Hi, I want us to do a small tracked robot that drives along a house gutter and clears it with a spinning head at the front. It's for homeowners who hate moving the ladder every metre: climb once, set it down, run it from where you stand, up to 15 m away. We plan on 40,000 a year. The narrowest gutter is 76.2 mm wide inside, and the straps across it sit 50.8 mm above its floor, so it has to pass under those while it works. Keep it under 600 mm long and under 1.5 kg, because people carry it up in one hand. Whatever they hold it by should take a 30 N pull. It must not be able to start while it's being carried.

For the work itself, the head needs 500 rpm and 0.25 N m all the time, and 0.9 N m for a moment when it hits a packed clump. The driven axle of the tracks needs 0.3 N m running and 1 N m at the peak. I'd like 9 m of gutter done in five minutes, and 34 minutes of work on a charge at no more than 30 W from the battery. Changing the battery shouldn't need tools.

It will live in wet leaves, grit and standing water, and people will hose it down afterwards, so it has to stay dry inside under 200 mm of water. Gutters get hot too: I want the full charge usable at 35 °C in still air. Tell me straight if any of this doesn't work out.

The designer's answer:

**What the gutter leaves me**

The gutter sets the cross-section: 76.2 mm wide and 50.8 mm high under the straps. I take 74.4 mm over the tracks and 50.5 mm over their cleats, with both axles 25.25 mm above the floor. That leaves 0.9 mm a side and 0.3 mm overhead. More clearance would cost wheel diameter and room for the motors, so beyond shorter cleats this stays an open risk: how far dents and joints narrow real gutters has to be measured before release, and tracks and hull must get narrower if it is more than 0.9 mm a side.

The gutter also steers. Separate drives for the two tracks would need two gear cases side by side, 2 × 19.5 = 39 mm, and the hull between the wheels is 35.6 mm wide inside. One drive on a common axle fits, and the walls guide the robot. It can't turn, and it doesn't need to.

A narrow hull alone would be too small for battery and main board side by side, so between the wheels I let it swell sideways into the track loops, to 73 mm wide from y = 31 to 277. It keeps 1 mm from the tracks' inner teeth. Two 18650 cells lie end to end in the left half. Stacked, they would need 36.8 mm, and that part of the hull is 36 mm high outside. The main board stands in the right half. The auger drive lies in front, the track drive at the rear.

**Turning the head**

The can of a 380 motor is 27.7 mm across, and the hull is about 35.6 mm high inside. An offset gear pair could move the motor only about 4 mm from the auger's axis, so the reducer has to be coaxial. Two planetary stages with a 12-tooth sun and a 54-tooth ring give 5.5² = 30.25, and 15,125 / 30.25 = 500 rpm. I have the motor wound for that speed, since a stock one's 15,000 rpm would give 496. Running torque at the motor is 0.25 / 30.25 = 8.3 mN m before losses.

A jam sizes the second stage. The controller chops the current at 11 A, but it can't take back the energy in the spinning rotor. I estimate up to 4.3 N m if both breaker bars catch at once. On three pins at 8.25 mm radius that is 174 N each. Acetal teeth wouldn't survive it when warm, so the second planets are hardened sintered steel, as are the rings and carriers without the hardening. The fast first planets stay acetal, for quiet.

The 8 mm stainless axle runs in two 688 bearings behind a two-lip seal, its sprung lip toward the water. The auger pushes on to a 6 mm hexagon and clicks into a groove. Behind its core sits a ringed TPU neck that bends when something catches. A rigid joint would send every knock into the nose. Two bars break the clumps, rubber ejectors 180 mm across throw them out, and two pairs of bristle tufts sweep the floor. The bars reach 22 mm from the axis, so they clear the floor by 3 mm.

**Driving the tracks**

The auger's reducer fills the place where a front through-axle would run. I drive the rear axle and put the front wheels on stub axles outside the sealed room.

A 370 motor lies lengthwise with a brass worm on a 40-tooth acetal wheel. A 12-tooth brass pinion then turns a 48-tooth sintered gear. That is 160 to 1, so 7,600 rpm becomes 47.5 rpm, and 17 teeth at 8.215 mm pitch make 111 mm/s. Nine metres at full speed takes 81 s, which leaves time for backing up and trying again. At the 1 N m peak the worm's thrust is 1 / 4 / 0.010 = 25 N. A 684 bearing between lips of the gear case takes it both ways and spares the motor. The worm's lead angle is 4.8°, so friction should hold the robot still without a brake.

The EPDM tracks are moulded as rings 6 % short. Their stretch gives about 10 N in each run, and I need no tensioner. A ridge round each acetal wheel runs between two rows of track teeth and keeps the track on.

**Keeping water out and heat moving**

I put the seam at z = 12, below the axles, the hatch and the power button, so all those openings lie whole in the upper shell. A silicone gasket in the lower shell's groove is squeezed sideways by a tongue. Twelve screws with captive O-rings close the hull, and four more hold the nose cone on its own gasket. A membrane vent under the handle rail evens the pressure when hot plastic meets cold water. Both shells are ASA, which stands sun.

A sealed hull keeps its heat. A stock auger motor takes 7.2 × 3.3 = 23.8 W and gives 0.25 × 52.4 = 13.1 W, so 10.7 W would stay inside. Mine is wound to take 22 W, which leaves 8.9 W. The can lies in gap filler in the trough of a 3 mm black aluminium spreader that runs back along the floor and up beside the board. For 10.7 W I estimate a 60 K rise over a full charge, so 8.9 W gives 60 × 8.9 / 10.7 = 50 K. A thermistor on the can slows the tracks above 85 °C, which eases the auger, and stops both motors at 90 °C.

**Carrying it and running it**

A fixed handle would hit the first strap, and a folded one would have 5.8 mm between the front deck and the strap. So the handle comes off and becomes the remote. Its foot slides 16 mm along an acetal rail and lifts away, and a sprung hook holds it until the thumb release is pressed. The rail's top is at 48.1 mm and passes under the straps. A magnet in the foot closes a Hall switch on the main board, and neither motor can start while the handle is on.

The pack rides on a T-rail inside a side door of glass-filled PBT, held shut by a thumb latch. It meets two spring contacts in the hull, so no wire crosses the hinge. Each motor has its own pair of leads with a keyed plug, and the thermistor has another. No two plugs are alike.

**Making and assembling it**

At 40,000 a year I mould the plastics and most of the rubber, sinter the steel gears, stamp the contacts and spreader, and turn the axles and cut the brass gears. The motor flange is die-cast zinc, which carries heat into the steel rings.

Most of it goes into the upturned upper shell: latch, contacts, board, both drives, then axle, bushes and seals from the sides. The door follows, then the lower shell, the nose and the rail. The wheels go on before the tracks are stretched over them. The scraper round the nose, the auger and the handle come next and come off by hand for cleaning. The pack goes in with the door, already on its rail. The wheels and tracks can be changed without opening the hull.

**Check against the brief**

- Width: met by 0.9 mm a side in a straight, clean gutter; dents and joints are to be tested. The rubber ejectors and the bristles reach past the walls and the straps, and bend.
- Straps: missed where anything thicker than 0.3 mm lies under a track, as it will in a gutter that needs clearing; on a clean floor it passes by 0.3 mm. How often that stops it is to be tested. The cleats must shrink from 2 mm to 1, and the scraper's rubber lip must lose 1 mm with them, which leaves 2.3 mm but costs grip and 1 mm under the bars. Whether 1 mm cleats still pull the robot through wet leaves has to be worked out by trial.
- Length: met, 521 mm from breaker to tracks against 600. Mass: met, 1.26 kg against 1.5.
- Head speed: met on paper at 7.2 V, with 15,125 / 30.25 = 500 rpm at 0.25 N m; missed below that, in the later part of each charge. How far the head slows as the pack empties is to be tested. To hold 500 rpm down to 6 V, the motor must be wound for 6 V and take 22 / 6 = 3.7 A; its current limit, plug and fuse have to be worked out with it. At 0.9 N m the second planets' teeth carry 0.9 / 3 / 0.00825 / 2 = 18 N each, about 18 / (4.8 × 0.5 × 0.3) = 25 MPa, and the acetal ones 5.5 times less, which both materials bear. The controller's limit is 22 / 7.2 × 0.9 / 0.25 = 11 A, since 10 A would scale to only 0.82 N m; to be tested.
- Track axle: 0.3 N m running and 1 N m peak, to be tested with the worm's real friction. The controller limits the motor to 0.8 / 0.3 = 2.7 A, since 2.2 A would scale to only 0.83 N m, somewhat more once the no-load current is taken off.
- 9 m in five minutes: the speed is there; to be tested in real debris.
- Power: met on paper with 28.5 W, to be tested. The motors take (3.06 + 0.8) × 7.2 = 27.8 W, and the board's 0.1 A supply can add up to 0.7 W. With a stock auger motor's 3.3 A it would be 30.2 W. Straight from a full pack's 8.4 V the robot would take 3.96 × 8.4 = 33 W, so the controller chops the voltage down to 7.2 V for both motors.
- 34 minutes: with the board's 0.1 A, 2.6 Ah / 3.96 A = 39 minutes on paper; to be tested on aged cells.
- Full charge at 35 °C: to be tested in still air. With a stock auger motor the can would reach 35 + 60 = 95 °C, and the robot might stop before the end. To stay at 85 °C the motor may lose only 10.7 × (85 − 35) / 60 = 8.9 W, hence its 13.1 + 8.9 = 22 W; it costs more. 35 + 50 = 85 °C leaves nothing to spare on an estimated rise, and the charge lasts 2 minutes longer than with the stock motor, so the tracks may slow towards its end. The track drive's 0.8 × 7.2 − 0.3 × 5 = 4.3 W warms the same hull and isn't in these sums, so the can may get hotter still. The rise of can and cells with 8.9 + 4.3 = 13.2 W in the hull has to be worked out before release; if the can's is over 50 K, the spreader must grow or the motors lose less.
- 200 mm of water, hosing down, wear in grit, 15 m of radio range and the 30 N pull on the handle: to be tested.
- No start while carried: missed when someone carries it by the hull, where nothing locks it. It is locked as long as it hangs from its handle; the magnet's reach is to be tested. A sprung floor feeler under the tail, with its own magnet and Hall switch, must cut both motors once the tracks are lifted. Under the gear case only 0.65 mm is free for that switch, so its place has to be worked out, and the feeler's spring and travel with it; whether leaves and grit jam it is to be tested. The model below has neither the feeler nor the shorter cleats yet, and I won't release the robot without them.
- Battery change without tools: met; the thumb latch frees the door, and the pack slides off its rail by hand.

The weakest spot is the nose. Its bearings are only 12 mm apart. If one edge at the very front takes the whole 0.9 N m at 22 mm radius, that is 41 N, and the front bearing sees 41 × 167.5 / 12 = 572 N. A sudden jam gives more: 4.3 N m on that one edge would make it 572 × 4.3 / 0.9 = 2,730 N, and a 688 is rated for only some 600 to 700 N at rest. The neck softens the blow, but by how much has to be worked out; if too little, the bearings must be larger or further apart. Bearings and axle also need a jam test.

design.py (build123d, millimetres) builds the pieces and their assembly, and ends with product, the parts list, where each made piece names the folder of its shop programs. Its other words: bodies: what moves as one, the first standing still; joins: how the copies of a body hold; joints: a tree, each at 0 in the pose drawn; stops: copies that meet at the end of a range; couples: gears, screws, belts and cables; followers: pushed along until they touch; rolls: how it runs on the floor; springs: their two ends; cables: drawn only; order: each copy with the way it comes from, and how far; show: about six seconds of the product at work; along: threaded on before the wire is fixed; planet: wheels on a carrier; bends: pressed aside as the other moves; yearly: how many are made in a year; spec: the ratings, loads, sizes and flows of such a product; drives: what moves each axis; tools: tool points with their payload. Part 1 of 4:

FILE: design.py
"""Tracked gutter cleaning robot. The nose points to -y, the battery door faces +x, and the front axle lies at y = 0."""

import functools
import math

from build123d import *


# Main axes
AXLE_Z = 25.25  # both axles and the auger
WHEELBASE = 308
NOSE_Y, HULL_Y, TAIL_Y = -65, -18, 332  # the nose's mouth, the hull's front and its tail
AUGER_TURN = 14.5

# Moulding
DRAFT = 0.6
LEAN = math.tan(math.radians(DRAFT))
WALL = 2.2

# Thread-forming screws, 2.5 mm throughout
SCREW_D, PILOT_D, CLEAR_D, HEAD_ROOM_D, BOSS_D = 2.5, 2, 2.9, 5.4, 6
SEALING_HEAD, HEAD_RING = (5.4, 2.05, 0.6), (1.75, 0.8)  # a sealing screw's head with the depth of its groove; radius and cord of its O-ring

# Hull
SPINE, FLANK = 20, 36.5  # half widths between the wheels and between the runs of the tracks
FLANK_Y = (31, 277)
FLANK_Z = (7.25, 43.25)
KEEL_Z, SEAM_Z, DECK_Z, REAR_DECK_Z = 5, 12, 45, 49.5
STEP_Y, STEP_R = 243, 30  # the deck rises behind the handle
DECK_R, TAIL_R, KEEL_R = 3.5, 12, 5
TAIL_NOTCH = (5, 325.5, 37.5)  # half width, back and floor
KEEL_NOTCH = (8, 4.5, 329, 7.4)  # x and width of the two notches under the tail, their back and their roof
TONGUE = (1.1, 2.4)  # from the outside, and depth
GROOVE = (1, 3.2, 3.4)  # from and to, measured from the outside, and depth
RIM = 4.2
GASKET_FOOT, GASKET_BEAD = 0.7, (1.4, 2.3, 3)  # height of the foot; the bead's free width, and the heights of its shoulder and its top
HULL_SCREWS = [(22.5, 39), (-22.5, 39), (-2.6, 86), (-26, 92), (-2.6, 170), (20.5, 232), (-26, 236), (20.5, 266.5), (-20.5, 266.5), (-10.5, 321.5)]
TOWER_Z, TOWER_D, TOWER_FLOOR = 29, 8.6, 3
SILL_SCREWS, SILL_Z, SILL_FLOOR = [(29, 113), (29, 167)], 10.9, 1.5  # they draw the thin sill under the hatch into the gasket
BAY_WALL, BAY_TOP = (4.3, 54.9), 40.5  # x of the battery bay's long wall, y of its front wall, and their top
PANEL_Y, PANEL_Z = (44, 271), (13.1, 41.4)  # the sunk panel of each flank
POWER_Y, POWER_SIZE, LAMP_Y, LENS_D = 175, (22, 13), 154, 4
POWER_LEDGE = (1.5, 1.2)  # width of the ledge that the button's head rests on, and its depth under the panel
AXLE_BOSS_D, AXLE_BOSS_X = 15.6, 26
VENT_AT, VENT_HOLE, VENT_SIZE = (-11.7, 104), 2, (8, 0.3)  # under the rail's flange; a membrane behind it passes air and no water

# Heat spreader: a trough under the auger motor, whose right wing runs on along the hull
SPREADER_T, SPREADER_SPLAY, SPREADER_GAP = 3, 10, 0.6  # thickness and bend radius; the wings' angle from upright; from the wings to the can
SADDLE_Y, SPREADER_END, SPREADER_EDGE = (16, 45), 226, 2.8  # the trough, the tail's end, and x of its edge beside the battery bay
WING_STEPS = {1: [(SADDLE_Y[1], 11)], -1: [(50, 11), (109, 26), (127, 7), (146, 26), (196, 7)]}  # end and height of each stretch; it is low under the plugs and the aerial
STUDS_AT, STUD_D, STUD_HEAD, STUD_SLIP = [(-1.5, 60), (-3, 205)], 2.5, (4.6, 1.2), 1.2  # two staked studs hold it, the rear one in a slot

# Tracks and wheels
TRACK_X, TRACK_W = 28.95, 16.5
WHEEL_TEETH, TRACK_TEETH = 17, 92
BAND_R, BAND, CLEAT_H, TOOTH_H = 21.25, 2, 2, 2.25
PITCH_R = BAND_R + BAND / 2  # the band bends about its middle, where track and wheel have the same pitch
TOOTH_PITCH = 2 * (WHEELBASE + math.pi * PITCH_R) / TRACK_TEETH
TRACK_STRETCH = 1.06  # fitted over free length, which gives 10 N in each run
TRACK_SEAM = (0.4, 0.15)  # the bead along its middle
RIDGE_W = 2.4  # the wheels' middle ridge runs between the two rows of teeth
GATE_FLAT = BAND_R - 0.4  # on the ridge, so that the gate's stub clears the track
WHEEL_W, HUB_END, IDLER_HUB, DRIVE_HUB = 14.6, 4.7, -2.5, -1.7  # the hubs' outer end and their inner ends; a drive wheel's keeps its flats off the seal
IDLER_BUSH_L, BUSH_PRESS = 6, 0.08

# Battery door
DOOR_END, LATCH_Y = 234.6, 235.1  # the door's free end, and the front of the latch's cover
DOOR_X, DOOR_T, SEAL_X = 36.3, 2, 31.8  # outer face, thickness, and the floor of the gasket's groove
DOOR_FOAM = (2, 4)  # width and free thickness of the gasket; the door squeezes it to 2.5
HINGE, HINGE_PIN, HINGE_HOLE = (33.8, 49), (2.5, 28), (2.5, 28.2)  # the pin's knurl bites into the top of a drilled hole
STOP_PIN, STOP_Y, STAY = (3, 28), 60.3, (59.6, 7, 10)  # the door's stop pin, and its stay: front, boss and half height
PIN_PLAY = 0.05  # the door's two holes are drilled so much over their pins
KNUCKLE_R, KNUCKLE_Z, DOOR_SWING = 2.5, (17.45, 37.05), 45
HATCH_Y, HATCH_Z = (59, 221), (15.8, 38.7)
HATCH_LIP = (0.7, 33.8)  # thickness and top of the lip that keeps the gasket out of the hatch
HINGE_POCKET, LATCH_POCKET = (31, 55), (29.8, 226)  # floor, and the end toward the hatch
LATCH_PAD, LATCH_TRAVEL, LATCH_SPRING_Y = (239.5, 255), 3, (259, 267.6)
PACK_RAIL, DOOR_HOOK = (27.3, 29.3, 1.5, 8.2), (30.9, 32.3)  # the door's T-rail: x of its head, half heights of stem and head; x of the door's hook
RAIL_PLAY, DETENT = 0.1, (68.5, 82, 0.7)  # the pack's two fingers: y of their ridges and of their roots, and the ridges' height
SLOT_PLAY = 0.2  # over and under the rail, where the pack's weld adds its scatter
PACK_STEP, DIRECTOR = (0.45, 0.7), (0.35, 0.3)  # width and height of the lip that locates the pack's halves, and of the ridge that welds them
PACK_Z = sum(PANEL_Z) / 2
PACK_X, PACK_Y, PACK_H, PACK_WALL, PACK_CHAMFER = (5.7, 30.7), (64, 217), 20.9, 1.1, 2
CELLS_AT, TAB_ROOM = (16.45, 67.9), 0.5  # the cells' axis and their front end; room for a welded tab at each end of a cell
PACK_PADS_Y, CONTACT_AT, CONTACT_T = (204, 212.2), (-7, 35.5), 0.4  # the hull's contacts hang from this x and z
CELL_D, CELL_L = 18.4, 65  # 18650, flat top

# Nose and scraper
BAND_Y = -28  # the nose cone's flange ends here
NOSE_R, NOSE_BORE_R = 14.5, 12.6
NOSE_SCREWS = [(x, y) for x in (-14.6, 14.6) for y in (-10.3, 10.3)]
NOSE_SEAT_Y, NOSE_GASKET = -30.3, (1.5, 1.2)  # under the screws' heads; the gasket free and squeezed
HUB_D, HUB_Y, NOSE_SEAL = 20, (-34, -10), (18, 5)
SCRAPER_R, SCRAPER_WALL = 17.2, 1.7
SCRAPER_RAIL = (32, -74.5, 6.3, 12.3)  # half width, front, bottom and top
SQUEEGEE_Y = -69.7
CATCH_Y, CATCH_H, CATCH_WELD = (-50, -37), 8.5, (-57.5, -53)  # the button, and the leaf's welded end
CATCH_UP = 1.5  # above the axis
RAIL_BEVEL, RAIL_WINDOW = 2, (-22, -15)  # the rail's lower front edge, and x of the window to the squeegee's head

# Auger
CORE_D, CORE_WALL, CORE_Y = 23, 2.2, (-177, -86)
BAR_R, BAR_T, BLADE_Y = 22, 2.4, (-176, -116)
EJECTOR_R, EJECTOR_T, EJECTOR_TIP, BEAD = 90, 4, 24, (6.6, 6)  # the bead's radius from the axis, and its diameter
TUFT_Y, TUFT_D, TUFT_R, FILAMENT_D = (-110.5, -103.5), 5.2, 84, 0.8
TUFT_PIN, SCOOP = (2, 20), (7, 1.5)  # a pin through each bundle; radius and depth of the dips round the pins' ends
EJECTOR_SEAM = (1, 0.2)  # the bead round its edge
NECK_Y, SOCKET_END, COLLAR = (-86, -76), -36, 10
NECK_WAIST, NECK_RIBS, NECK_BORE = 15, (2, 18), (9, 12.6)  # the ribs in its grooves: their width, and across two of them; its bore, which is wider in the front plug
CORE_RIBS_Y, CORE_RIB = (-150, -133, BLADE_Y[1] + 1), 1.4  # cross ribs bear the ejectors' beads
SHEAR, SHEAR_DEPTH = 0.3, 1.3  # interference and depth of the laps that weld the core's halves
HEX_AF, HEX_END, DETENT_Y = 6, -57, -50
NUT_Y, NUT_AF, NUT_H = -173, 5.5, 4  # M3 lock nut

# Handle rail and foot
RAIL_Y, RAIL_STEP_Y = (41, 212), 62
RAIL_NECK, RAIL_FLANGE, RAIL_Z = 10.4, 13, (46.7, 48.1)
RAIL_SCREWS_Y = (56, 120, 153, 187)
LIPS_Y, LIP_L, HANDLE_TRAVEL = (64, 133, 198), 13, 16
ROCKER_R, ROCKER_SWING = 21, 11.6  # reach of the handle's hook, and its lift
FOOT_Z = 50
MAGNET_SIZE, MAGNET_Y = (4, 20, 3), 191  # it lies flat in the foot, poles up and down, and tells the robot that the handle is on

# Handle: side outlines (y, z, radius) at the seam, the crease and the flank; the window at the seam and the flank
HANDLE_CREASE, HANDLE_HALF, HANDLE_WALL = 15.3, 19.5, 2
HANDLE_SEAM = [(37.3, FOOT_Z, 0), (39.2, 77.5, 70), (59, 103.9, 14), (145, 124.5, 660), (232, 128.5, 20), (231.5, 88, 200), (225.5, FOOT_Z, 0)]
HANDLE_EDGE = [(41.3, FOOT_Z + 0.2, 0), (43, 77, 62), (60.8, 102.6, 12), (145, 123, 640), (228.5, 126.8, 18), (228, 88, 190), (222, FOOT_Z + 0.2, 0)]
HANDLE_FLANK = [(58, FOOT_Z + 0.3, 0), (59.5, 75, 45), (71, 92.7, 6), (145, 111.5, 600), (222.5, 116, 9), (222, 88, 150), (216.5, FOOT_Z + 0.3, 0)]
WINDOW_SEAM = [(79, 58.5, 7), (79.5, 74, 20), (85, 86, 7), (145, 99.5, 500), (212, 103.5, 9), (205.5, 58.5, 8)]
WINDOW_FLANK = [(69.5, 53, 4), (70.5, 75, 30), (78, 89.5, 5), (145, 107, 550), (217.5, 111.5, 7), (211.5, 53, 4)]
WINDOW_ROUND = [(0, 0), (0.4, 0.1), (0.72, 0.34), (0.9, 0.63), (1, 1)]  # share of the half width, share of the way from seam to flank
GRIP_LINE = [(59, 112, 0), (74.5, 93.6, 0), (145, 111.5, 550), (210, 115.3, 0), (218, 136, 0)]  # the grip lies above it
HANDLE_SCREWS = [(57, 56.5), (62, 89.5), (221, 102), (216.5, 64)]
KEYS_AT, KEYS_TILT = (113.5, 116.2), 12.5  # the middle key on the grip
KEY_D, KEY_PITCH, SPIN_Y, REMOTE_LAMP_Y = 18, 14.5, -31.5, -44
SPIN_SIZE, SPIN_TRAVEL, SPIN_DISH = (24, 11.5), 2, 85  # its top is hollowed to this radius
BEZEL = (0.95, 0.3)  # width and height of the rims round the keys and the slider
KEY_SWITCH_H, MAT_WEB, MAT_WALL, MAT_SQUEEZE = 4.3, 0.5, 1.2, 0.35  # a rubber mat lies between the keys and their switches
SPIN_PINS = [(-3, 0.9), (-1, 0.9), (1, 0.9), (3, 0.9), (-5.1, 1.5), (5.1, 1.5)]  # x and hole of the slide switch's pins and legs
REMOTE_BOARD_Z = -10.5  # its top, under the grip's crown
REMOTE_SCREWS, REMOTE_LEADS = [(-7, -42.5), (0, 27.3), (8.8, -27.6)], (7, 27)
RELEASE_AT, RELEASE_TILT, RELEASE_SIZE, RELEASE_TRAVEL = (47.8, 87), 17, (17, 15), 2.4
COVER_Y, COVER_HALF, COVER_LEDGES = (146, 205), 12, (107.8, 113.6)
COVER_BARB, COVER_SEATS = 0.45, [(156, 103.3), (186, 106.2)]  # y and z of the lips that the shut cover rests against
HOLDER_AT, HOLDER_TILT = (175, 120.8), 6

# Auger reducer: two planetary stages, 30.25 to 1, in 1.5 g of PAO grease with PTFE, NLGI 2
PLANET_MODULE, SUN_TEETH, PLANET_TEETH, RING_TEETH, SHIFT = 0.5, 12, 21, 54, 0.25
ORBIT = PLANET_MODULE * (SUN_TEETH + PLANET_TEETH) / 2
STAGE_RATIO = 1 + RING_TEETH / SUN_TEETH
PLANET_BACKLASH = 0.07
PLANET_W, PLANET_PIN, STAGE_Y = 4.8, 3.4, (3.7, -4.2)  # front faces of the first and second stage's planets
RING_D, RING_BORE, RING_Y = 32.4, 25.9, (-5.6, 9.8)
RING_W = (RING_Y[1] - RING_Y[0]) / 2  # each stage has a ring of its own
REDUCER_SCREWS = [(x, y) for y in (-14.6, 14.6) for x in (-9.6, 9.6)]
AUGER_MOTOR_Y, AUGER_AXLE_D, BEARING_Y = 13, 8, (-27, -15)
MOTOR_380 = dict(d=27.7, length=37.8, boss=10, shaft=2.3, reach=9, screws=8, thread=2.5, tags=90)
THERMISTOR_SIZE, THERMISTOR_AT = (4, 2, 10), (225, 27)  # on the motor's can: its angle and its front

# Track reducer: worm and spur stage, 160 to 1, in 2 g of the same grease
WORM_MODULE, WORM_D, WORM_WHEEL_TEETH, WORM_WHEEL_W = 0.5, 6, 40, 5
SPUR_MODULE, PINION_TEETH, AXLE_GEAR_TEETH, AXLE_GEAR_X = 0.6, 12, 48, (4.2, 10.7)
COUNTER_Z = AXLE_Z + 8
COUNTER_Y = WHEELBASE - math.sqrt((SPUR_MODULE * (PINION_TEETH + AXLE_GEAR_TEETH) / 2) ** 2 - (COUNTER_Z - AXLE_Z) ** 2)
WORM_Z = COUNTER_Z - (WORM_D + WORM_MODULE * WORM_WHEEL_TEETH) / 2
WORM_L, DRIVE_MOTOR_Y, DRIVE_PLATE = 12, 277.5, (24.4, 20, 1.5)
THRUST_BEARING, WORM_SHOULDER = (4, 9, 4), 7.6  # a 684 takes the worm's thrust both ways: its bore, outside and width, and its shoulder from the thread's middle
CASE_X, CASE_WALL, BUSH_X = (-3.9, 12.4), 1.6, 11.9  # inner faces of the right and left half; the bushes' inner ends
CASE_SCREWS = [(289, 12), (303.5, 43)]
CASE_LUG, CASE_LUG_Z = (-10.5, 289), (34, 36.5)  # a screw into the deck takes the axle's torque here
GEAR_HUB, PINION_X, COUNTERSHAFT_D = (11.2, 2), (-1.5, 10.8), 2.5
AXLE_D, AXLE_FLAT, BUSH_D, SEAL = 6, 2.2, 10, (12, 4)
MOTOR_370 = dict(d=24.4, length=30.8, boss=6.4, shaft=2.3, reach=24, screws=8.5, thread=2.5, tags=0)

# Boards
BOARD_T = 1.6
MAIN_BOARD, MAIN_BOARD_X, MAIN_BOARD_Y = (116, 29), -26.3, 166  # size, the side that faces the flank, middle
PLUGS_AT = {"Battery plug": (-38, -8), "Auger plug": (48, 0), "Drive plug": (-49, 7), "Sensor plug": (14, 6.4)}  # on the back of the main board
PLUG_PINS = {"Battery plug": (2, 5, 1.8), "Auger plug": (2, 3.96, 1.7), "Drive plug": (2, 2.5, 1), "Sensor plug": (2, 2, 0.75)}  # ways, pitch and holes of XT30 and JST VH, XH and PH


# ---------------------------------------------------------------- features

ACROSS = {"x": (Plane.YZ, 1), "y": (Plane.XZ, -1), "z": (Plane.XY, 1)}  # sketch plane for each axis


def across(axis, at):
    """The sketch plane square to an axis; its coordinates are the other two axes, in their order."""
    plane, way = ACROSS[axis]
    return plane.offset(way * at)


def inset_corners(corners, inset):
    """Corners (u, v, radius) of an outline, moved inward."""
    points = [Vector(c[0], c[1]) for c in corners]
    hand = math.copysign(1, sum(a.cross(b).Z for a, b in zip(points, points[1:] + points[:1])))
    moved = []
    for k, corner in enumerate(corners):
        before, after = (points[k] - points[k - 1]).normalized(), (points[(k + 1) % len(points)] - points[k]).normalized()
        point = points[k] + Vector(0, 0, hand).cross(before + after) * (inset / (1 + before.dot(after)))
        radius = corner[2] if len(corner) > 2 else 0
        moved.append((point.X, point.Y, radius and max(radius - inset * math.copysign(1, hand * before.cross(after).Z), 0.2)))
    return moved


def outline(corners, inset=0):
    """A closed wire of lines and arcs through corners (u, v) or (u, v, radius)."""
    corners = inset_corners(corners, inset)
    points, ends, arcs = [Vector(u, v) for u, v, _ in corners], [], []
    for k, (_, _, radius) in enumerate(corners):
        back, on = (points[k - 1] - points[k]).normalized(), (points[(k + 1) % len(points)] - points[k]).normalized()
        half = math.acos(back.dot(on)) / 2
        ends.append([points[k] + way * (radius / math.tan(half)) for way in (back, on)])
        arcs.append([Edge.make_three_point_arc(ends[k][0], points[k] + (back + on).normalized() * (radius / math.sin(half) - radius), ends[k][1])] if radius else [])
    lines = [[Edge.make_line(a[1], b[0])] if (a[1] - b[0]).length > 1e-6 else [] for a, b in zip(ends, ends[1:] + ends[:1])]
    return Wire([edge for arc, line in zip(arcs, lines) for edge in arc + line])


def box_corners(u, v, r=0):
    (u0, u1), (v0, v1) = sorted(u), sorted(v)
    return [(u0, v0, r), (u1, v0, r), (u1, v1, r), (u0, v1, r)]


def stadium(u, v):
    return box_corners(u, v, min(u[1] - u[0], v[1] - v[0]) / 2 - 0.05)


def span(middle, size):
    return middle - size / 2, middle + size / 2


def both(half):
    return -half, half


def blend(first, second, share):
    return [tuple(a + (b - a) * share for a, b in zip(p, q)) for p, q in zip(first, second)]


class Prism(BasePartObject):
    """An outline extruded along an axis from root to tip, narrowing by the draft."""

    def __init__(self, axis, corners, root, tip, draft=DRAFT, inset=0, mode=Mode.ADD):
        taper = abs(tip - root) * math.tan(math.radians(draft))
        if draft:
            solid = Solid.make_loft([across(axis, root) * outline(corners, inset), across(axis, tip) * outline(corners, inset + taper)], ruled=True)
        else:
            solid = Solid.extrude(across(axis, root) * Face(outline(corners, inset)), across(axis, tip).origin - across(axis, root).origin)
        super().__init__(solid, mode=mode)


class Block(Prism):
    """A box between the given x, y and z, drafted along one axis from its first value to its second, with round corners."""

    def __init__(self, axis, x, y, z, r=0, draft=DRAFT, mode=Mode.ADD):
        sides = {"x": x, "y": y, "z": z}
        root, tip = sides.pop(axis)
        super().__init__(axis, box_corners(*sides.values(), r), root, tip, draft, mode=mode)


class Post(BasePartObject):
    """A round boss or core pin along an axis, of diameter d at its root."""

    def __init__(self, axis, at, d, root, tip, draft=DRAFT, mode=Mode.ADD):
        start, length = across(axis, root), abs(tip - root)
        plane = Plane(start.from_local_coords(at), z_dir=across(axis, tip).origin - start.origin)
        end_r = d / 2 - length * math.tan(math.radians(draft))
        super().__init__(Solid.make_cone(d / 2, end_r, length, plane) if draft else Solid.make_cylinder(d / 2, length, plane), mode=mode)


class Turned(BasePartObject):
    """A profile of corners (r, z) or (r, z, radius), revolved about z."""

    def __init__(self, *corners, mode=Mode.ADD):
        super().__init__(Solid.revolve(Plane.XZ * Face(outline(corners)), 360, Axis.Z), mode=mode)


class Skin(BasePartObject):
    """A loft along an axis through levels (place, corners)."""

    def __init__(self, axis, levels, ruled=True, mode=Mode.ADD):
        super().__init__(Solid.make_loft([across(axis, at) * outline(corners) for at, corners in levels], ruled), mode=mode)


CUT, KEEP = Mode.SUBTRACT, Mode.INTERSECT
CENTRE = (0, 0)


def polar(r, degrees):
    return r * math.cos(math.radians(degrees)), r * math.sin(math.radians(degrees))


def hexagon(across_flats):
    return [polar(across_flats / math.sqrt(3), 60 * k) for k in range(6)]


def drilled(d, depth, tapped=None):
    """A hole down from z = 0 with its drill's point; tapped: the thread's diameter and depth."""
    mouth = [(tapped[0] / 2, 0), (tapped[0] / 2, -tapped[1]), (d / 2, -tapped[1])] if tapped else [(d / 2, 0)]
    with BuildPart() as hole:
        Turned((0, 0), *mouth, (d / 2, -depth), (0, -depth - d / 2 / math.tan(math.radians(59))))
    return hole.part


def gear_outline(module, teeth, shift=0, backlash=PLANET_BACKLASH, radii=None, turn=0):
    """Involute teeth of 20 degrees, the first at the angle turn; backlash comes off each tooth. radii: root and tip, if they are not standard."""
    pressure, pitch_r = math.radians(20), module * teeth / 2
    base_r = pitch_r * math.cos(pressure)
    root_r, tip_r = radii or (pitch_r + module * (shift - 1.25), pitch_r + module * (shift + 1))
    half_tooth = (module * (math.pi / 2 + 2 * shift * math.tan(pressure)) - backlash) / (2 * pitch_r)

    def half_angle(r):
        slope = math.acos(min(base_r / r, 1))
        return math.degrees(half_tooth + math.tan(pressure) - pressure - math.tan(slope) + slope)

    start_r = base_r if base_r > root_r + 0.05 else root_r
    flank, step, edges = [start_r, (start_r + tip_r) / 2, tip_r], 360 / teeth, []
    for k in range(teeth):
        middle = turn + k * step
        rise, fall = ([polar(r, middle + side * half_angle(r)) for r in flank] for side in (-1, 1))
        foot, heel, next_foot = (polar(root_r, middle + a) for a in (-half_angle(start_r), half_angle(start_r), step - half_angle(start_r)))
        edges += [Edge.make_three_point_arc(*rise), Edge.make_line(rise[-1], fall[-1]), Edge.make_three_point_arc(*fall[::-1]), Edge.make_line(heel, next_foot)]
        if start_r > root_r:
            edges += [Edge.make_line(foot, rise[0]), Edge.make_line(fall[0], heel)]
    return Face(Wire(edges))


# ---------------------------------------------------------------- hull

HULL_HALF_PLAN = [(SPINE, HULL_Y, 0), (SPINE, FLANK_Y[0], 0), (FLANK, FLANK_Y[0], 2), (FLANK, FLANK_Y[1], 2), (SPINE, FLANK_Y[1], 0), (SPINE, TAIL_Y, DECK_R)]
HULL_PLAN = HULL_HALF_PLAN + [(-x, y, r) for x, y, r in HULL_HALF_PLAN[::-1]]
FLANK_PANEL = box_corners(PANEL_Y, PANEL_Z, 13)
DOOR_PANEL = [(PANEL_Y[0], PANEL_Z[0], 0.6), (PANEL_Y[1], PANEL_Z[0], 13), (PANEL_Y[1], PANEL_Z[1], 13), (PANEL_Y[0], PANEL_Z[1], 0.6)]
PANEL_X = -FLANK + 0.9  # floor of the right flank's panel
FLANK_WALL = WALL + LEAN * (AXLE_Z - SEAM_Z)  # behind the panel, at the axles' height
KEEL_FLOOR = KEEL_Z + WALL
MAIN_BOARD_FOOT = AXLE_Z - MAIN_BOARD[1] / 2 - 0.1  # the ribs that the main board stands on
RAIL_SEAT = (DECK_Z, DECK_Z - 1.7)  # under the rail's screws, and under its bosses
CRADLES_Y, CRADLE_GAP = (44, 256), 0.5  # ribs that catch the two motors in a fall
HATCH = box_corners(HATCH_Y, HATCH_Z, 2)


@functools.cache
def hull_top_body(inset=0):
    """The upper shell as a solid: the outside, or what lies so far within it."""
    bottom = SEAM_Z - (0.01 if inset else 0)
    half, edge_r = SPINE - inset, DECK_R - inset
    with BuildPart() as rear:
        Block("z", both(half), (STEP_Y - 40, TAIL_Y - inset), (bottom, REAR_DECK_Z - inset))
        fillet(rear.edges().group_by(Axis.Z)[-1].sort_by(Axis.Y)[-1], TAIL_R - inset)
        fillet([e for e in rear.edges() if abs(e.center().X) > half - 1 and e.center().Z > SEAM_Z + 1 and e.center().Y > STEP_Y - 30], edge_r)
        Post("z", (0, STEP_Y - STEP_R), 2 * (STEP_R + inset), DECK_Z - inset, REAR_DECK_Z + 1, draft=-25, mode=CUT)
        Block("z", both(30), (STEP_Y - 50, STEP_Y - 20), (0, 60), draft=0, mode=CUT)
    with BuildPart() as body:
        Block("z", both(half), (HULL_Y + (inset or -2), STEP_Y + 10), (bottom, DECK_Z - inset))
        fillet(body.edges().group_by(Axis.Z)[-1].filter_by(Axis.Y), edge_r)
        add(rear.part)
        Block("z", both(FLANK - inset), (FLANK_Y[0] + inset, FLANK_Y[1] - inset), (bottom, FLANK_Z[1] - inset), r=max(2 - inset, 0.6))
        split(bisect_by=across("y", HULL_Y), keep=Keep.BOTTOM)
    return body.part


@functools.cache
def door_recess():
    """What the left flank gives up to the door, its hinge and its latch."""
    with BuildPart() as recess:
        Prism("x", DOOR_PANEL, SEAL_X, FLANK + 1, draft=-1)
        Prism("x", HATCH, SEAL_X - 0.1, HATCH_LIP[1], draft=0, inset=-HATCH_LIP[0], mode=CUT)
        Prism("x", HATCH, HATCH_LIP[1] + 0.1, 25.5)
        Prism("x", HATCH, HATCH_LIP[1] - 0.6, HATCH_LIP[1] + 0.1, draft=-25)  # leads the pack in
        Prism("x", [(max(y, LATCH_POCKET[1] - 1.4), z, max(r, 2)) for y, z, r in DOOR_PANEL], SEAL_X + 0.5, LATCH_POCKET[0], inset=1.4)
        Block("x", (SEAL_X + 0.5, HINGE_POCKET[0]), (PANEL_Y[0] + 0.1, HINGE_POCKET[1]), span(PACK_Z, KNUCKLE_Z[1] - KNUCKLE_Z[0] + 0.4), r=0.5)
        for z in ((PANEL_Z[0] - 1, KNUCKLE_Z[0] - 0.2), (KNUCKLE_Z[1] + 0.2, PANEL_Z[1] + 1)):  # the hinge's two lugs
            Block("x", (HINGE_POCKET[0] - 1, DOOR_X - 0.1), (PANEL_Y[0] - 1, HINGE[1] + 2.6), z, mode=CUT)
    return recess.part


@functools.cache
def flank_recess():
    """The right flank's dished panel, with the holes for the power button and its lamp."""
    with BuildPart() as recess:
        Skin("x", [(PANEL_X, inset_corners(FLANK_PANEL, 1.6)), (-FLANK - 0.1, FLANK_PANEL)])
        for inset, floor in ((0, PANEL_X + POWER_LEDGE[1]), (POWER_LEDGE[0], -FLANK + 5)):
            Prism("x", stadium(span(POWER_Y, POWER_SIZE[0]), span(AXLE_Z, POWER_SIZE[1])), -FLANK, floor, draft=0, inset=inset)
        Post("x", (LAMP_Y, AXLE_Z), LENS_D, -FLANK, -FLANK + 5, draft=0)
    return recess.part


def axle_holes(side):
    """Seats of the stub axle, and of the rear axle's bush and seal, on one side; each has a lead-in."""
    seal_floor = AXLE_BOSS_X - SEAL[1]
    with BuildPart() as holes:
        for y, d, mouth, floor in ((0, AXLE_D - 0.1, AXLE_BOSS_X, SPINE - 0.8), (WHEELBASE, BUSH_D - BUSH_PRESS, seal_floor, SPINE - 3.5), (WHEELBASE, SEAL[0], AXLE_BOSS_X, seal_floor)):
            Post("x", (y, AXLE_Z), d, side * mouth, side * floor, draft=0)
            Post("x", (y, AXLE_Z), d, side * (mouth - 0.5), side * mouth, draft=-30)
    return holes.part


def front_holes():
    with BuildPart() as holes:
        for at, d in [((0, AXLE_Z), HUB_D + 0.2), *(((x, AXLE_Z + z), CLEAR_D) for x, z in NOSE_SCREWS)]:
            Post("y", at, d, HULL_Y - 1, HULL_Y + WALL + 0.6, draft=0)
    return holes.part


def tail_notch(grown=0):
    with BuildPart() as notch:
        Block("z", both(TAIL_NOTCH[0] + grown), (TAIL_NOTCH[1] - grown, TAIL_Y + 5), (TAIL_NOTCH[2] - grown, REAR_DECK_Z + 1), r=1 + grown, draft=-1)
    return notch.part


@functools.cache
def hull_top_fittings():
    """Walls, bosses and ribs that hang from the deck."""
    top = REAR_DECK_Z
    with BuildPart() as fittings:
        for x, y in ((SEAL_X - WALL, (HINGE_POCKET[1], LATCH_POCKET[1])), (HINGE_POCKET[0] - 2, (PANEL_Y[0] - 2, HATCH_Y[0] - 1)), (LATCH_POCKET[0] - 2, (LATCH_POCKET[1] - 3.2, PANEL_Y[1] + 1.2))):
            Block("z", (x, FLANK + 2), y, (SEAM_Z, top), draft=-DRAFT)  # behind the door's seat, the hinge and the latch
        Block("z", (-FLANK - 2, PANEL_X + WALL), PANEL_Y, (SEAM_Z, top), draft=-DRAFT)  # behind the right panel
        add(tail_notch(2))
        for at in HULL_SCREWS:
            Post("z", at, BOSS_D + 0.6, TOWER_Z, top, draft=-DRAFT)
        for x, y in SILL_SCREWS:  # the hatch leaves a boss on the sill, and a pad over it
            Post("z", (x, y), BOSS_D - 0.4, SEAM_Z, top, draft=-DRAFT)
        Post("z", CASE_LUG, BOSS_D, CASE_LUG_Z[1], top, draft=-DRAFT)
        Post("z", STOP_AT, 4, STOP_TOP + 0.1, top, draft=-DRAFT)  # the door's stop pin is driven up to this pad
        for y in RAIL_SCREWS_Y:
            Post("z", (0, y), BOSS_D, 35, top, draft=-DRAFT)
            Post("z", (0, y), 10.4, 41.5, top, draft=-DRAFT)
        for y, motor, z in zip(CRADLES_Y, (MOTOR_380, MOTOR_370), (AXLE_Z, WORM_Z)):
            Block("z", both(10), span(y, 1.3), (z + 6, top), draft=-DRAFT)
            Post("y", (0, z), motor["d"] + 2 * CRADLE_GAP, y - 2, y + 2, draft=0, mode=CUT)
        for way in (-1, 1):  # the main board slides into two grooves
            end = MAIN_BOARD_Y + way * MAIN_BOARD[0] / 2
            Block("z", (-FLANK, MAIN_BOARD_X + BOARD_T + 2), (end - way * 1.8, end + way * 1.8), (SEAM_Z + 4, top), draft=-DRAFT)
            Block("z", span(MAIN_BOARD_X + BOARD_T / 2, BOARD_T + 0.7), (end - way * 5, end + way * 0.4), (SEAM_Z + 3, AXLE_Z + MAIN_BOARD[1] / 2 + 0.1), draft=0.55, mode=CUT)
        Block("z", (MAIN_BOARD_X + BOARD_T + 0.3, MAIN_BOARD_X + BOARD_T + 2), span(POWER_Y, 5), (SEAM_Z + 9, top), draft=-DRAFT)  # a T-rib backs the power switch
        Block("z", (MAIN_BOARD_X + BOARD_T + 1, MAIN_BOARD_X + BOARD_T + 11), span(POWER_Y, 1.4), (SEAM_Z + 9, top), draft=-DRAFT)
        for y in PACK_PADS_Y:  # a boss and a peg for each battery contact
            Post("z", (CONTACT_AT[0], y), BOSS_D - 0.4, CONTACT_AT[1], top, draft=-DRAFT)
            Block("z", (CONTACT_AT[0] - 6, CONTACT_AT[0] - 2), span(y, 2), (CONTACT_AT[1], top), draft=-DRAFT)
            Post("z", (CONTACT_AT[0] - 4.6, y), 1.7, CONTACT_AT[1] - 1.2, CONTACT_AT[1], draft=0)
    return fittings.part


def hull_top_moulding():
    with BuildPart() as room:
        add(hull_top_body(WALL))
        add(hull_top_fittings(), mode=CUT)
        for at in HULL_SCREWS:
            Post("z", at, PILOT_D, TOWER_Z - 0.2, TOWER_Z + 11.5)
        for y in PACK_PADS_Y:
            Post("z", (CONTACT_AT[0], y), PILOT_D, CONTACT_AT[1] - 0.2, CONTACT_AT[1] + 8.2)
        Post("z", CASE_LUG, PILOT_D, CASE_LUG_Z[1] - 0.2, CASE_LUG_Z[1] + 7)
    with BuildPart() as tongue:
        Prism("z", HULL_PLAN, SEAM_Z, SEAM_Z - TONGUE[1], draft=0, inset=TONGUE[0])
        Prism("z", HULL_PLAN, SEAM_Z, SEAM_Z - TONGUE[1], draft=0, inset=WALL, mode=CUT)
        Prism("z", HULL_PLAN, SEAM_Z - TONGUE[1], SEAM_Z - TONGUE[1] + 0.9, draft=32, inset=WALL - 0.5, mode=CUT)  # leads into the gasket
    with BuildPart() as hull:
        add(hull_top_body())
        add(room.part, mode=CUT)
        add(tongue.part)
        for at in SILL_SCREWS:
            Post("z", at, BOSS_D - 0.4, SEAM_Z, SILL_Z, draft=0)
            Post("z", at, PILOT_D, SILL_Z, HATCH_Z[0] + 0.5, mode=CUT)
        for side in (-1, 1):
            Post("x", (0, AXLE_Z), AXLE_BOSS_D - 3.6, side * (SPINE - 1), side * AXLE_BOSS_X)
            Post("x", (WHEELBASE, AXLE_Z), AXLE_BOSS_D, side * (SPINE - 1), side * AXLE_BOSS_X)
            add(axle_holes(side), mode=CUT)
        add([door_recess(), flank_recess(), front_holes(), tail_notch()], mode=CUT)
        add([deck_holes(), vent_hole()], mode=CUT)
    return hull.part


def make_hull_top():
    with BuildPart() as hull:
        add(hull_top_moulding())
        add(drilled(*HINGE_HOLE).moved(Pos(*HINGE, FLANK_Z[1])), mode=CUT)
    return hull.part


def deck_holes():
    with BuildPart() as holes:
        for y in RAIL_SCREWS_Y:
            Post("z", (0, y), 7.2 if y == RAIL_SCREWS_Y[0] else 7.8, DECK_Z + 1, RAIL_SEAT[1], draft=0)
            Post("z", (0, y), PILOT_D, RAIL_SEAT[1], 36.4)
        Block("z", (LATCH_POCKET[0] - 0.2, LATCH_POCKET[0] + 2), (PANEL_Y[1] - 5.5, PANEL_Y[1] - 0.5), (FLANK_Z[1], FLANK_Z[1] - 4.8), r=0.8)  # cores the corner over the latch
    return holes.part


def vent_hole():
    return Post("z", VENT_AT, VENT_HOLE, DECK_Z - WALL, DECK_Z, draft=0, mode=Mode.PRIVATE)


def hull_towers():
    """Each screw's place, the top of its tower, and the seat of its head."""
    return [(at, TOWER_Z, TOWER_Z - TOWER_FLOOR) for at in HULL_SCREWS] + [(at, SILL_Z, SILL_Z - SILL_FLOOR) for at in SILL_SCREWS]


def tower_holes():
    with BuildPart() as holes:
        for at, top, seat in hull_towers():
            Post("z", at, SEALING_HEAD[0] + 0.3, seat, KEEL_Z - 1, draft=-DRAFT)
            Post("z", at, CLEAR_D, seat, top, draft=0)
    return holes.part


def bay_walls():
    """They keep what drips into the open hatch from the board and the motors; the rear one is a ramp that pushes the pack home."""
    (x, front), half, lintel = BAY_WALL, 0.6, LATCH_POCKET[0] - 2.8
    ramp = [(PACK_X[0] + 0.5, PACK_Y[1] + 0.8), (lintel, HATCH_Y[1] + 0.3)]
    inner = [(lintel + 1, front + half), (x + half, front + half), (x + half, ramp[0][1]), *ramp]
    outer = [(lintel + 1, front - half), (x - half, front - half), (x - half, ramp[0][1] + 2 * half), *((u, v + 2 * half) for u, v in ramp)]
    with BuildPart() as walls:
        Prism("z", inner + outer[::-1], BAY_TOP, KEEL_Z + 1, draft=-DRAFT)
        for y in (front, ramp[1][1] + half):  # under the upper shell, on to the rim
            Block("z", (lintel - 1, FLANK - RIM + 0.5), span(y, 2 * half), (SEAM_Z - 0.2, FLANK_Z[0] + 1), draft=-DRAFT)
        Block("z", (x - 2, x + 1.1), (PACK_PADS_Y[0] - 3.5, PACK_PADS_Y[1] + 3.5), (PACK_Z - 5.5, BAY_TOP + 1), draft=-DRAFT, mode=CUT)  # for the contacts
        Block("z", (SPINE - RIM + 0.5, FLANK), FLANK_Y, (0, FLANK_Z[0] + 1), draft=0, mode=CUT)
    return walls.part


def hull_bottom_moulding():
    """Its studs stand as far over the heat spreader as their heads will need."""
    keel_floor, flank_floor = KEEL_FLOOR, FLANK_Z[0] + WALL
    with BuildPart() as hull:
        Block("z", both(SPINE), (HULL_Y, TAIL_Y), (SEAM_Z, KEEL_Z))
        fillet(hull.edges().group_by(Axis.Z)[0].sort_by(Axis.Y)[-1], KEEL_R)
        fillet([e for e in hull.edges() if abs(e.center().X) > SPINE - 1 and e.center().Z < SEAM_Z - 0.1 and e.center().Y > 0], DECK_R)
        Block("z", both(FLANK), FLANK_Y, (SEAM_Z, FLANK_Z[0]), r=2)
        Block("z", both(SPINE - RIM), (HULL_Y + RIM, TAIL_Y - RIM), (SEAM_Z, keel_floor), r=1, mode=CUT)
        Block("z", both(FLANK - RIM), (FLANK_Y[0] + RIM, FLANK_Y[1] - RIM), (SEAM_Z, flank_floor), r=1, mode=CUT)
        add(hull_ring(GROOVE[0], GROOVE[1], SEAM_Z - GROOVE[2], SEAM_Z), mode=CUT)
        for x in both(6):  # two lugs rest in the nose cone
            Block("z", span(x, 2.4), (HULL_Y - 3, HULL_Y + 0.5), (KEEL_Z + 5, KEEL_Z + 1.95))
        for y in range(66, 230, 52):  # ribs
            Block("z", both(FLANK - RIM + 0.6), span(y + 7, 1.3), (flank_floor - 0.1, MAIN_BOARD_FOOT))
            Block("z", both(SPINE - RIM + 0.6), span(y + 7, 1.3), (flank_floor - 0.1, keel_floor - 0.5), draft=-DRAFT)
        Block("z", (RIM - SPINE, BAY_WALL[0]), (SADDLE_Y[1], SPREADER_END + 1), (SEAM_Z, keel_floor), mode=CUT)  # the heat spreader lies here
        for at in STUDS_AT:
            Post("z", at, STUD_D, keel_floor, keel_floor + SPREADER_T + STUD_HEAD[1] * (STUD_HEAD[0] / STUD_D) ** 2)
        Block("z", both(10), span(CRADLES_Y[1], 1.4), (keel_floor - 0.1, WORM_Z - 7))
        Post("y", (0, WORM_Z), MOTOR_370["d"] + 2 * CRADLE_GAP, *span(CRADLES_Y[1], 4), draft=0, mode=CUT)
        add(bay_walls())
        for (x, y), top, _ in hull_towers():
            Post("z", (x, y), TOWER_D - 0.3 * (top < SEAM_Z), top, FLANK_Z[0] + 0.5 if abs(x) > SPINE - RIM else KEEL_Z + 1, draft=-DRAFT)
        add(tower_holes(), mode=CUT)
        for x in both(KEEL_NOTCH[0]):
            Block("z", span(x, KEEL_NOTCH[1]), (KEEL_NOTCH[2], TAIL_Y + 1), (KEEL_NOTCH[3], KEEL_Z - 1), draft=-DRAFT, mode=CUT)
    return hull.part


def make_hull_bottom():
    (head_d, head_h), seat = STUD_HEAD, KEEL_FLOOR + SPREADER_T
    with BuildPart() as hull:
        add(hull_bottom_moulding())
        for at in STUDS_AT:
            Post("z", at, head_d, seat, seat + 2 * STUD_D, draft=0, mode=CUT)
            Post("z", at, head_d, seat, seat + head_h, draft=0)
    return hull.part


SPLAY = math.radians(SPREADER_SPLAY)
BEND_Z = KEEL_FLOOR + 2 * SPREADER_T  # the axes of the heat spreader's two bends
BEND_X = (MOTOR_380["d"] / 2 + SPREADER_GAP - SPREADER_T - (AXLE_Z - BEND_Z) * math.sin(SPLAY)) / math.cos(SPLAY)
SPREADER_HOLES = [(at, STUD_D + 0.2, slip) for at, slip in zip(STUDS_AT, (0, STUD_SLIP))]  # place, width, and how much longer it is


def spreader_edges():
    """The free edges of the heat spreader's floor, each from the end of its wing to the tail; two notches clear the hull's towers."""
    corner, notch, wing_end = SPREADER_T / 2, TOWER_D / 2 + 0.7, WING_STEPS[-1][-1][0]
    left = [(BEND_X, SADDLE_Y[1], 0), (SPREADER_EDGE, BAY_WALL[1] - 3, corner)]
    for x, y in HULL_SCREWS:
        if abs(x) < BEND_X:
            left += [(SPREADER_EDGE, y - notch, corner), (x - notch, y - notch, notch - 0.1), (x - notch, y + notch, notch - 0.1), (SPREADER_EDGE, y + notch, corner)]
    right = [(-BEND_X, wing_end, 0), (corner - BEND_X, wing_end + corner, corner)]
    return {side: edge + [(edge[-1][0], SPREADER_END, 0)] for side, edge in ((1, left), (-1, right))}


def wing_outline(side):
    """Corners (y, height over the bend, radius) of a wing."""
    start, corners = SADDLE_Y[0], []
    for end, height in WING_STEPS[side]:
        corners += [(start, height, SPREADER_T / 2), (end, height, SPREADER_T / 2)]
        start = end
    return [(SADDLE_Y[0], 0, 0), *corners, (start, 0, 0)]


def make_heat_spreader():
    """Of black aluminium; it gives the auger drive's 8.9 W to the floor, the deck and the right flank, so that the can rises only 50 K in a whole charge at rated load."""
    edges = spreader_edges()
    with BuildPart() as spreader:
        Prism("z", [(-BEND_X, SADDLE_Y[0], 0), (BEND_X, SADDLE_Y[0], 0), *edges[1], *edges[-1][::-1]], KEEL_FLOOR, KEEL_FLOOR + SPREADER_T, draft=0)
        for side, steps in WING_STEPS.items():
            bend = Axis((side * BEND_X, 0, BEND_Z), (0, -side, 0))
            root = across("x", side * BEND_X) * Face(outline(box_corners((SADDLE_Y[0], steps[-1][0]), (KEEL_FLOOR, KEEL_FLOOR + SPREADER_T))))
            revolve(root, bend, 90 - SPREADER_SPLAY)
            flat = Plane((side * BEND_X, 0, KEEL_FLOOR), x_dir=(0, 1, 0), z_dir=(0, 0, -side)) * Face(outline(wing_outline(side)))
            add(Solid.extrude(flat, (0, 0, SPREADER_T)).rotate(bend, 90 - SPREADER_SPLAY))
        for (x, y), d, slip in SPREADER_HOLES:
            with BuildSketch(Plane.XY.offset(KEEL_FLOOR)), Locations((x, y)):
                SlotOverall(d + slip, d, rotation=90) if slip else Circle(d / 2)
            extrude(amount=SPREADER_T, mode=CUT)
    return spreader.part


def hull_ring(outer, inner, bottom, top):
    """A band that follows the seam, between two distances from the outside."""
    with BuildPart() as ring:
        with BuildSketch(Plane.XY.offset(bottom)):
            add(Face(outline(HULL_PLAN, outer)))
            add(Face(outline(HULL_PLAN, inner)), mode=CUT)
        extrude(amount=top - bottom)
    return ring.part


def make_hull_gasket():
    """Its foot fills the groove and holds it there. The greased bead, drawn free, leads the tongue past it and is squeezed sideways by a quarter."""
    floor, inner, (width, shoulder, top) = SEAM_Z - GROOVE[2], GROOVE[1] + 0.05, GASKET_BEAD
    with BuildPart() as gasket:
        Prism("z", HULL_PLAN, floor, floor + GASKET_FOOT, draft=0, inset=GROOVE[0] - 0.05)
        Prism("z", HULL_PLAN, floor, floor + shoulder, draft=0, inset=inner - width)
        Prism("z", HULL_PLAN, floor + shoulder, floor + top, draft=35, inset=inner - width)
        Prism("z", HULL_PLAN, floor, floor + top, draft=0, inset=inner, mode=CUT)
    return gasket.part


def make_power_button():
    """A grommet that is pushed in from outside: thumb and water press its head on the ledge, and its flange lies under z = 0. Its stem points to -z."""
    shape, (ledge, depth) = stadium(*(both(size / 2) for size in POWER_SIZE)), POWER_LEDGE
    seat = FLANK_WALL - depth
    with BuildPart() as button:
        Prism("z", shape, seat - 0.1, 2.7, draft=0, inset=0.05)
        fillet(button.edges().group_by(Axis.Z)[-1], 0.7)
        Prism("z", shape, 0, seat, draft=0, inset=ledge - 0.2)
        Prism("z", shape, 0, -1.2, draft=40, inset=ledge - 0.9)
        Prism("z", shape, -1.2, 1.6, draft=5, inset=ledge + 1.1, mode=CUT)
        Post("z", CENTRE, 4.5, 1.6, -1.6, draft=2)
    return button.part


def make_lens():
    """A light pipe; its flange lies under z = 0 and is glued to the wall."""
    with BuildPart() as lens:
        Turned((0, -1.2), (LENS_D / 2 + 0.8, -1.2), (LENS_D / 2 + 0.8, 0), (LENS_D / 2 - 0.05, 0), (LENS_D / 2 - 0.05, 2.5, 0.6), (0, 2.5))
    return lens.part

# ---------------------------------------------------------------- tracks and wheels


def track_stations(run, radius):
    """Places of the teeth, evenly along the middle of a band with two straight runs; z points outward from its inner face, and the first is the rearmost."""
    bend_r = radius + BAND / 2
    quarter = math.pi / 2 * bend_r
    places = []
    for k in range(TRACK_TEETH // 2):
        along = k * (2 * run + 4 * quarter) / TRACK_TEETH
        straight = min(max(along - quarter, 0), run)
        places.append(Pos(0, run - straight, 0) * Rot(math.degrees((along - straight) / bend_r) - 90, 0, 0) * Pos(0, 0, radius))
    return places + [Pos(0, run, 0) * Rot(180, 0, 0) * place for place in places]


def track_loop(run, radius):
    half = TRACK_W / 2
    with BuildPart() as cleat:
        Skin("z", [(BAND - 0.3, box_corners(both(half), both(1.4))), (BAND + CLEAT_H, box_corners(both(half - 0.6), both(1)))])
    with BuildPart() as teeth:
        for side in (-1, 1):
            Prism("x", [(-2, 0.3), (-1.2, -TOOTH_H), (1.2, -TOOTH_H), (2, 0.3)], side * (RIDGE_W / 2 + 0.4), side * half, draft=0)
    inside, stations = box_corners((-radius, run + radius), both(radius), radius), track_stations(run, radius)
    with BuildPart() as track:
        Prism("x", inside, -half, half, draft=0, inset=-BAND)
        Prism("x", inside, *both(TRACK_SEAM[0] / 2), draft=0, inset=-BAND - TRACK_SEAM[1])
        Prism("x", inside, -half, half, draft=0, mode=CUT)
        with Locations(*stations):
            add(teeth.part)
        with Locations(*stations[::2]):
            add(cleat.part)
    return track.part


def free_track():
    """The track off the robot: a ring, shorter than its way round the wheels."""
    return track_loop(0, TRACK_TEETH * TOOTH_PITCH / TRACK_STRETCH / math.tau - BAND / 2)


def make_track():
    """The track as it is stretched over the wheels."""
    return track_loop(WHEELBASE, BAND_R)


def wheel_body(hub_d, hub):
    """Rim, ridge, dished face and ribs; z points away from the hull, from the track's middle."""
    rim_r, half = BAND_R - TOOTH_H - 0.05, WHEEL_W / 2
    with BuildPart() as wheel:
        Turned((0, hub), (hub_d / 2, hub), (hub_d / 2 + 0.1, 2.3), (7.2, 2.3), (7.3, 6.2), (rim_r - 2, 4.8), (rim_r - 1.85, -half), (rim_r - 0.08, -half),
               (rim_r, -RIDGE_W / 2), (BAND_R - 0.05, -RIDGE_W / 2), (BAND_R - 0.05, RIDGE_W / 2), (rim_r, RIDGE_W / 2), (rim_r - 0.08, half - 0.3, 0.6), (15, half - 0.3),
               (14.6, half - 0.7), (6.2, half + 0.9), (5.4, half + 0.9), (5.3, HUB_END), (0, HUB_END))
        with PolarLocations(0, 6):
            Block("z", (6.4, rim_r - 1.2), both(0.7), (6.4, hub + 0.5))
        Block("z", (GATE_FLAT, BAND_R + 1), both(6), both(RIDGE_W), draft=0, mode=CUT)
    return wheel.part


def make_idler():
    """A lip behind the bush keeps the wheel on it."""
    with BuildPart() as wheel:
        add(wheel_body(13.6, IDLER_HUB))
        Post("z", CENTRE, BUSH_D - BUSH_PRESS, HUB_END - IDLER_BUSH_L, HUB_END, draft=0, mode=CUT)
        Post("z", CENTRE, BUSH_D - BUSH_PRESS, HUB_END - 0.5, HUB_END, draft=-30, mode=CUT)
        Post("z", CENTRE, AXLE_D + 1, IDLER_HUB, HUB_END, draft=0, mode=CUT)
    return wheel.part


def make_drive_wheel():
    root_r, half = BAND_R - TOOTH_H - 0.6, WHEEL_W / 2 - 0.4
    with BuildPart() as wheel:
        add(wheel_body(10, DRIVE_HUB))
        with PolarLocations(0, WHEEL_TEETH, 90 + 180 / WHEEL_TEETH):
            Prism("z", [(root_r, -1.8), (BAND_R - 0.4, -1.2), (BAND_R - 0.4, 1.2), (root_r, 1.8)], -half, half, draft=0)
        with BuildSketch(Plane.XY.offset(DRIVE_HUB)):
            Circle(AXLE_D / 2 + 0.03)
            Rectangle(2 * (AXLE_FLAT + 0.03), 2 * AXLE_D, mode=KEEP)
        extrude(amount=WHEEL_W, mode=CUT)
    return wheel.part


# ---------------------------------------------------------------- battery door and pack

DOOR_INNER = DOOR_X - DOOR_T
DOOR_Z = (PANEL_Z[0] + 0.25, PANEL_Z[1] - 0.25)
RAIL_END = PACK_Y[1] - 2.2  # the pack's slot is shut behind it, so the pack goes on one way only
DOOR_CROWN = 0.15  # the inner face is so much thicker along its middle
HOOK_Y = (227.5, 230.3, DOOR_END - 0.3)  # the door's hook: its stem, and its end
STOP_TOP = FLANK_Z[1] - WALL - 0.25
LINTEL_X = SEAL_X - WALL - LEAN * (STOP_TOP - SEAM_Z)  # the open door's stop pin meets the inside of the flank here
STOP_AT = (HINGE[0] + (LINTEL_X - STOP_PIN[0] / 2 - HINGE[0] - polar(STOP_Y - HINGE[1], DOOR_SWING)[1]) / math.cos(math.radians(DOOR_SWING)), STOP_Y)


def detent_ridge(play=0):
    """The outline of the ridge on the pack's fingers, or of its notch in the rail."""
    (y, _, height), root = DETENT, PACK_RAIL[1] + RAIL_PLAY + 0.3
    half = height + 0.5 + play
    return [(root, y - half), (root, y + half), (root - 0.3 - height - play, y + 0.2), (root - 0.3 - height - play, y - 0.2)]


DOOR_HOLES = [(HINGE, HINGE_PIN[0] + PIN_PLAY, (KNUCKLE_Z[1] - KNUCKLE_Z[0]) / 2), (STOP_AT, STOP_PIN[0] + PIN_PLAY, STAY[2])]  # place, diameter and half length


def door_moulding():
    x, y = HINGE
    (head_in, head_out, stem, head), (hook_in, hook_out) = PACK_RAIL, DOOR_HOOK
    heel, (stay_y, boss_d, stay_half) = (DOOR_INNER, y - 3.9), STAY
    with BuildPart() as door:
        Prism("y", [(DOOR_X, DOOR_Z[0] + 0.04), (DOOR_X, DOOR_Z[1] - 0.04), (DOOR_INNER, DOOR_Z[1]), (DOOR_INNER - DOOR_CROWN, PACK_Z), (DOOR_INNER, DOOR_Z[0])], y + 3.7, DOOR_END, draft=0)
        for z in KNUCKLE_Z:
            Prism("z", [heel, (DOOR_X, heel[1] + 0.9), (DOOR_X, y + 4.2), (DOOR_INNER, y + 4.2)], PACK_Z, z)
            Prism("z", [(x - KNUCKLE_R + 0.2, y), (DOOR_X - 0.5, y), (DOOR_X - 0.5, HINGE_POCKET[1] + 1), (DOOR_INNER - 0.2, HINGE_POCKET[1] + 1), (x - 1, HINGE_POCKET[1] - 1.4)], PACK_Z, z)  # backs the knuckle
            Post("z", HINGE, 2 * KNUCKLE_R - 0.02, PACK_Z, z)
        Post("x", (y - 23.5, PACK_Z), 59, DOOR_X - 0.4, DOOR_X + 0.1, draft=-45, mode=CUT)  # scallop at the hinge
        Prism("z", [(DOOR_INNER, stay_y + 1), (head_out - 0.8, stay_y + 1), (head_out - 0.8, RAIL_END), (PACK_X[1] + 0.3, RAIL_END), (DOOR_INNER, HATCH_Y[1] - 1)], *span(PACK_Z, 2 * stem), draft=0)  # the pack slides on a deep T-rail, which keeps the door flat on its gasket
        Block("x", (DOOR_INNER, hook_out), HOOK_Y[:2], span(PACK_Z, 2 * stem), draft=0)
        for side in (-1, 1):
            to_head, to_stay = ((PACK_Z, PACK_Z + side * half) for half in (head, stay_half))
            Prism("z", [(head_in, stay_y + 1), (head_out, stay_y + 1), (head_out, RAIL_END - 2), (head_out - 0.8, RAIL_END), (head_in + 0.3, RAIL_END), (head_in, RAIL_END - 1)], *to_head)
            Prism("z", detent_ridge(0.03), PACK_Z + side * stem, to_head[1], draft=-DRAFT, mode=CUT)
            Block("z", (STOP_AT[0], DOOR_INNER + 0.3), (stay_y, PACK_Y[0] - 0.15), to_stay)  # the stay, against which the pack stops
            Post("z", STOP_AT, boss_d, *to_stay)
            Prism("z", [(hook_out + 0.02, HOOK_Y[0]), (hook_out + 0.02, HOOK_Y[2]), (hook_out - 0.3, HOOK_Y[2]), (hook_in, HOOK_Y[2] - 1.1), (hook_in, HOOK_Y[0])], *to_head)
            Block("z", (DOOR_INNER - 1, DOOR_X + 1), (DOOR_END, DOOR_END + 1), (PACK_Z, PACK_Z + side * 15), draft=-DRAFT, mode=CUT)
            for at, d, half in DOOR_HOLES:
                Post("z", at, d - 0.5, PACK_Z, PACK_Z + side * half, draft=-DRAFT, mode=CUT)
    return door.part


def make_door():
    with BuildPart() as door:
        add(door_moulding())
        for at, d, half in DOOR_HOLES:
            Post("z", at, d, *span(PACK_Z, 2 * half), draft=0, mode=CUT)
    return door.part


DOOR_GASKET = [inset_corners(box_corners(both((HATCH_Y[1] - HATCH_Y[0]) / 2), both((HATCH_Z[1] - HATCH_Z[0]) / 2), 2), -HATCH_LIP[0] - width) for width in (0, DOOR_FOAM[0])]  # its two edges


def make_door_gasket():
    """A frame of soft closed-cell EPDM sponge at its free thickness, in a groove round the hatch; squeezing it takes about 25 N."""
    inner, outer = (outline(edge) for edge in DOOR_GASKET)
    with BuildPart() as gasket:
        extrude(Face(outer, [inner]), DOOR_FOAM[1], dir=(0, 0, 1))
    return gasket.part


LATCH_UNDER, LATCH_SPRING_X = DOOR_HOOK[1] + 0.05, (LATCH_POCKET[0] + DOOR_INNER + 0.1) / 2


def latch_window():
    with BuildPart() as window:
        Block("x", (DOOR_INNER, DOOR_X + 1), (LATCH_PAD[0], LATCH_PAD[1] + LATCH_TRAVEL), span(PACK_Z, 11.9), r=2.2, draft=0)
        Prism("x", [(LATCH_PAD[1], PACK_Z - 5.95, 0), (262.5, PACK_Z - 5.95, 5.5), (262.5, PACK_Z + 5.95, 5.5), (LATCH_PAD[1], PACK_Z + 5.95, 0)], DOOR_X - 0.7, DOOR_X + 1, draft=0)
    return window.part


def make_latch_cover():
    shape = inset_corners([(max(y, LATCH_Y), z, r) for y, z, r in DOOR_PANEL], 0.2)
    floor = LATCH_POCKET[0] + 0.1
    with BuildPart() as cover:
        Prism("x", shape, SEAL_X, DOOR_X)
        Prism("x", [(y - 3 * (r < 1), z, r) for y, z, r in shape], SEAL_X, DOOR_INNER + 0.1, draft=0, inset=1.3, mode=CUT)
        for side in (-1, 1):  # ribs guide the latch and its spring
            Block("x", (DOOR_INNER + 0.2, floor), (LATCH_Y + 0.4, 262.5), span(PACK_Z + side * 8.3, 1.3))
            Block("x", (DOOR_INNER + 0.2, floor), (LATCH_SPRING_Y[0] + LATCH_TRAVEL + 0.5, LATCH_SPRING_Y[1] + 0.2), span(PACK_Z + side * 2.8, 1.2))
        Block("x", (DOOR_INNER + 0.2, floor), (LATCH_SPRING_Y[1], LATCH_SPRING_Y[1] + 1.3), span(PACK_Z, 6.8))
        add(latch_window(), mode=CUT)
    return cover.part
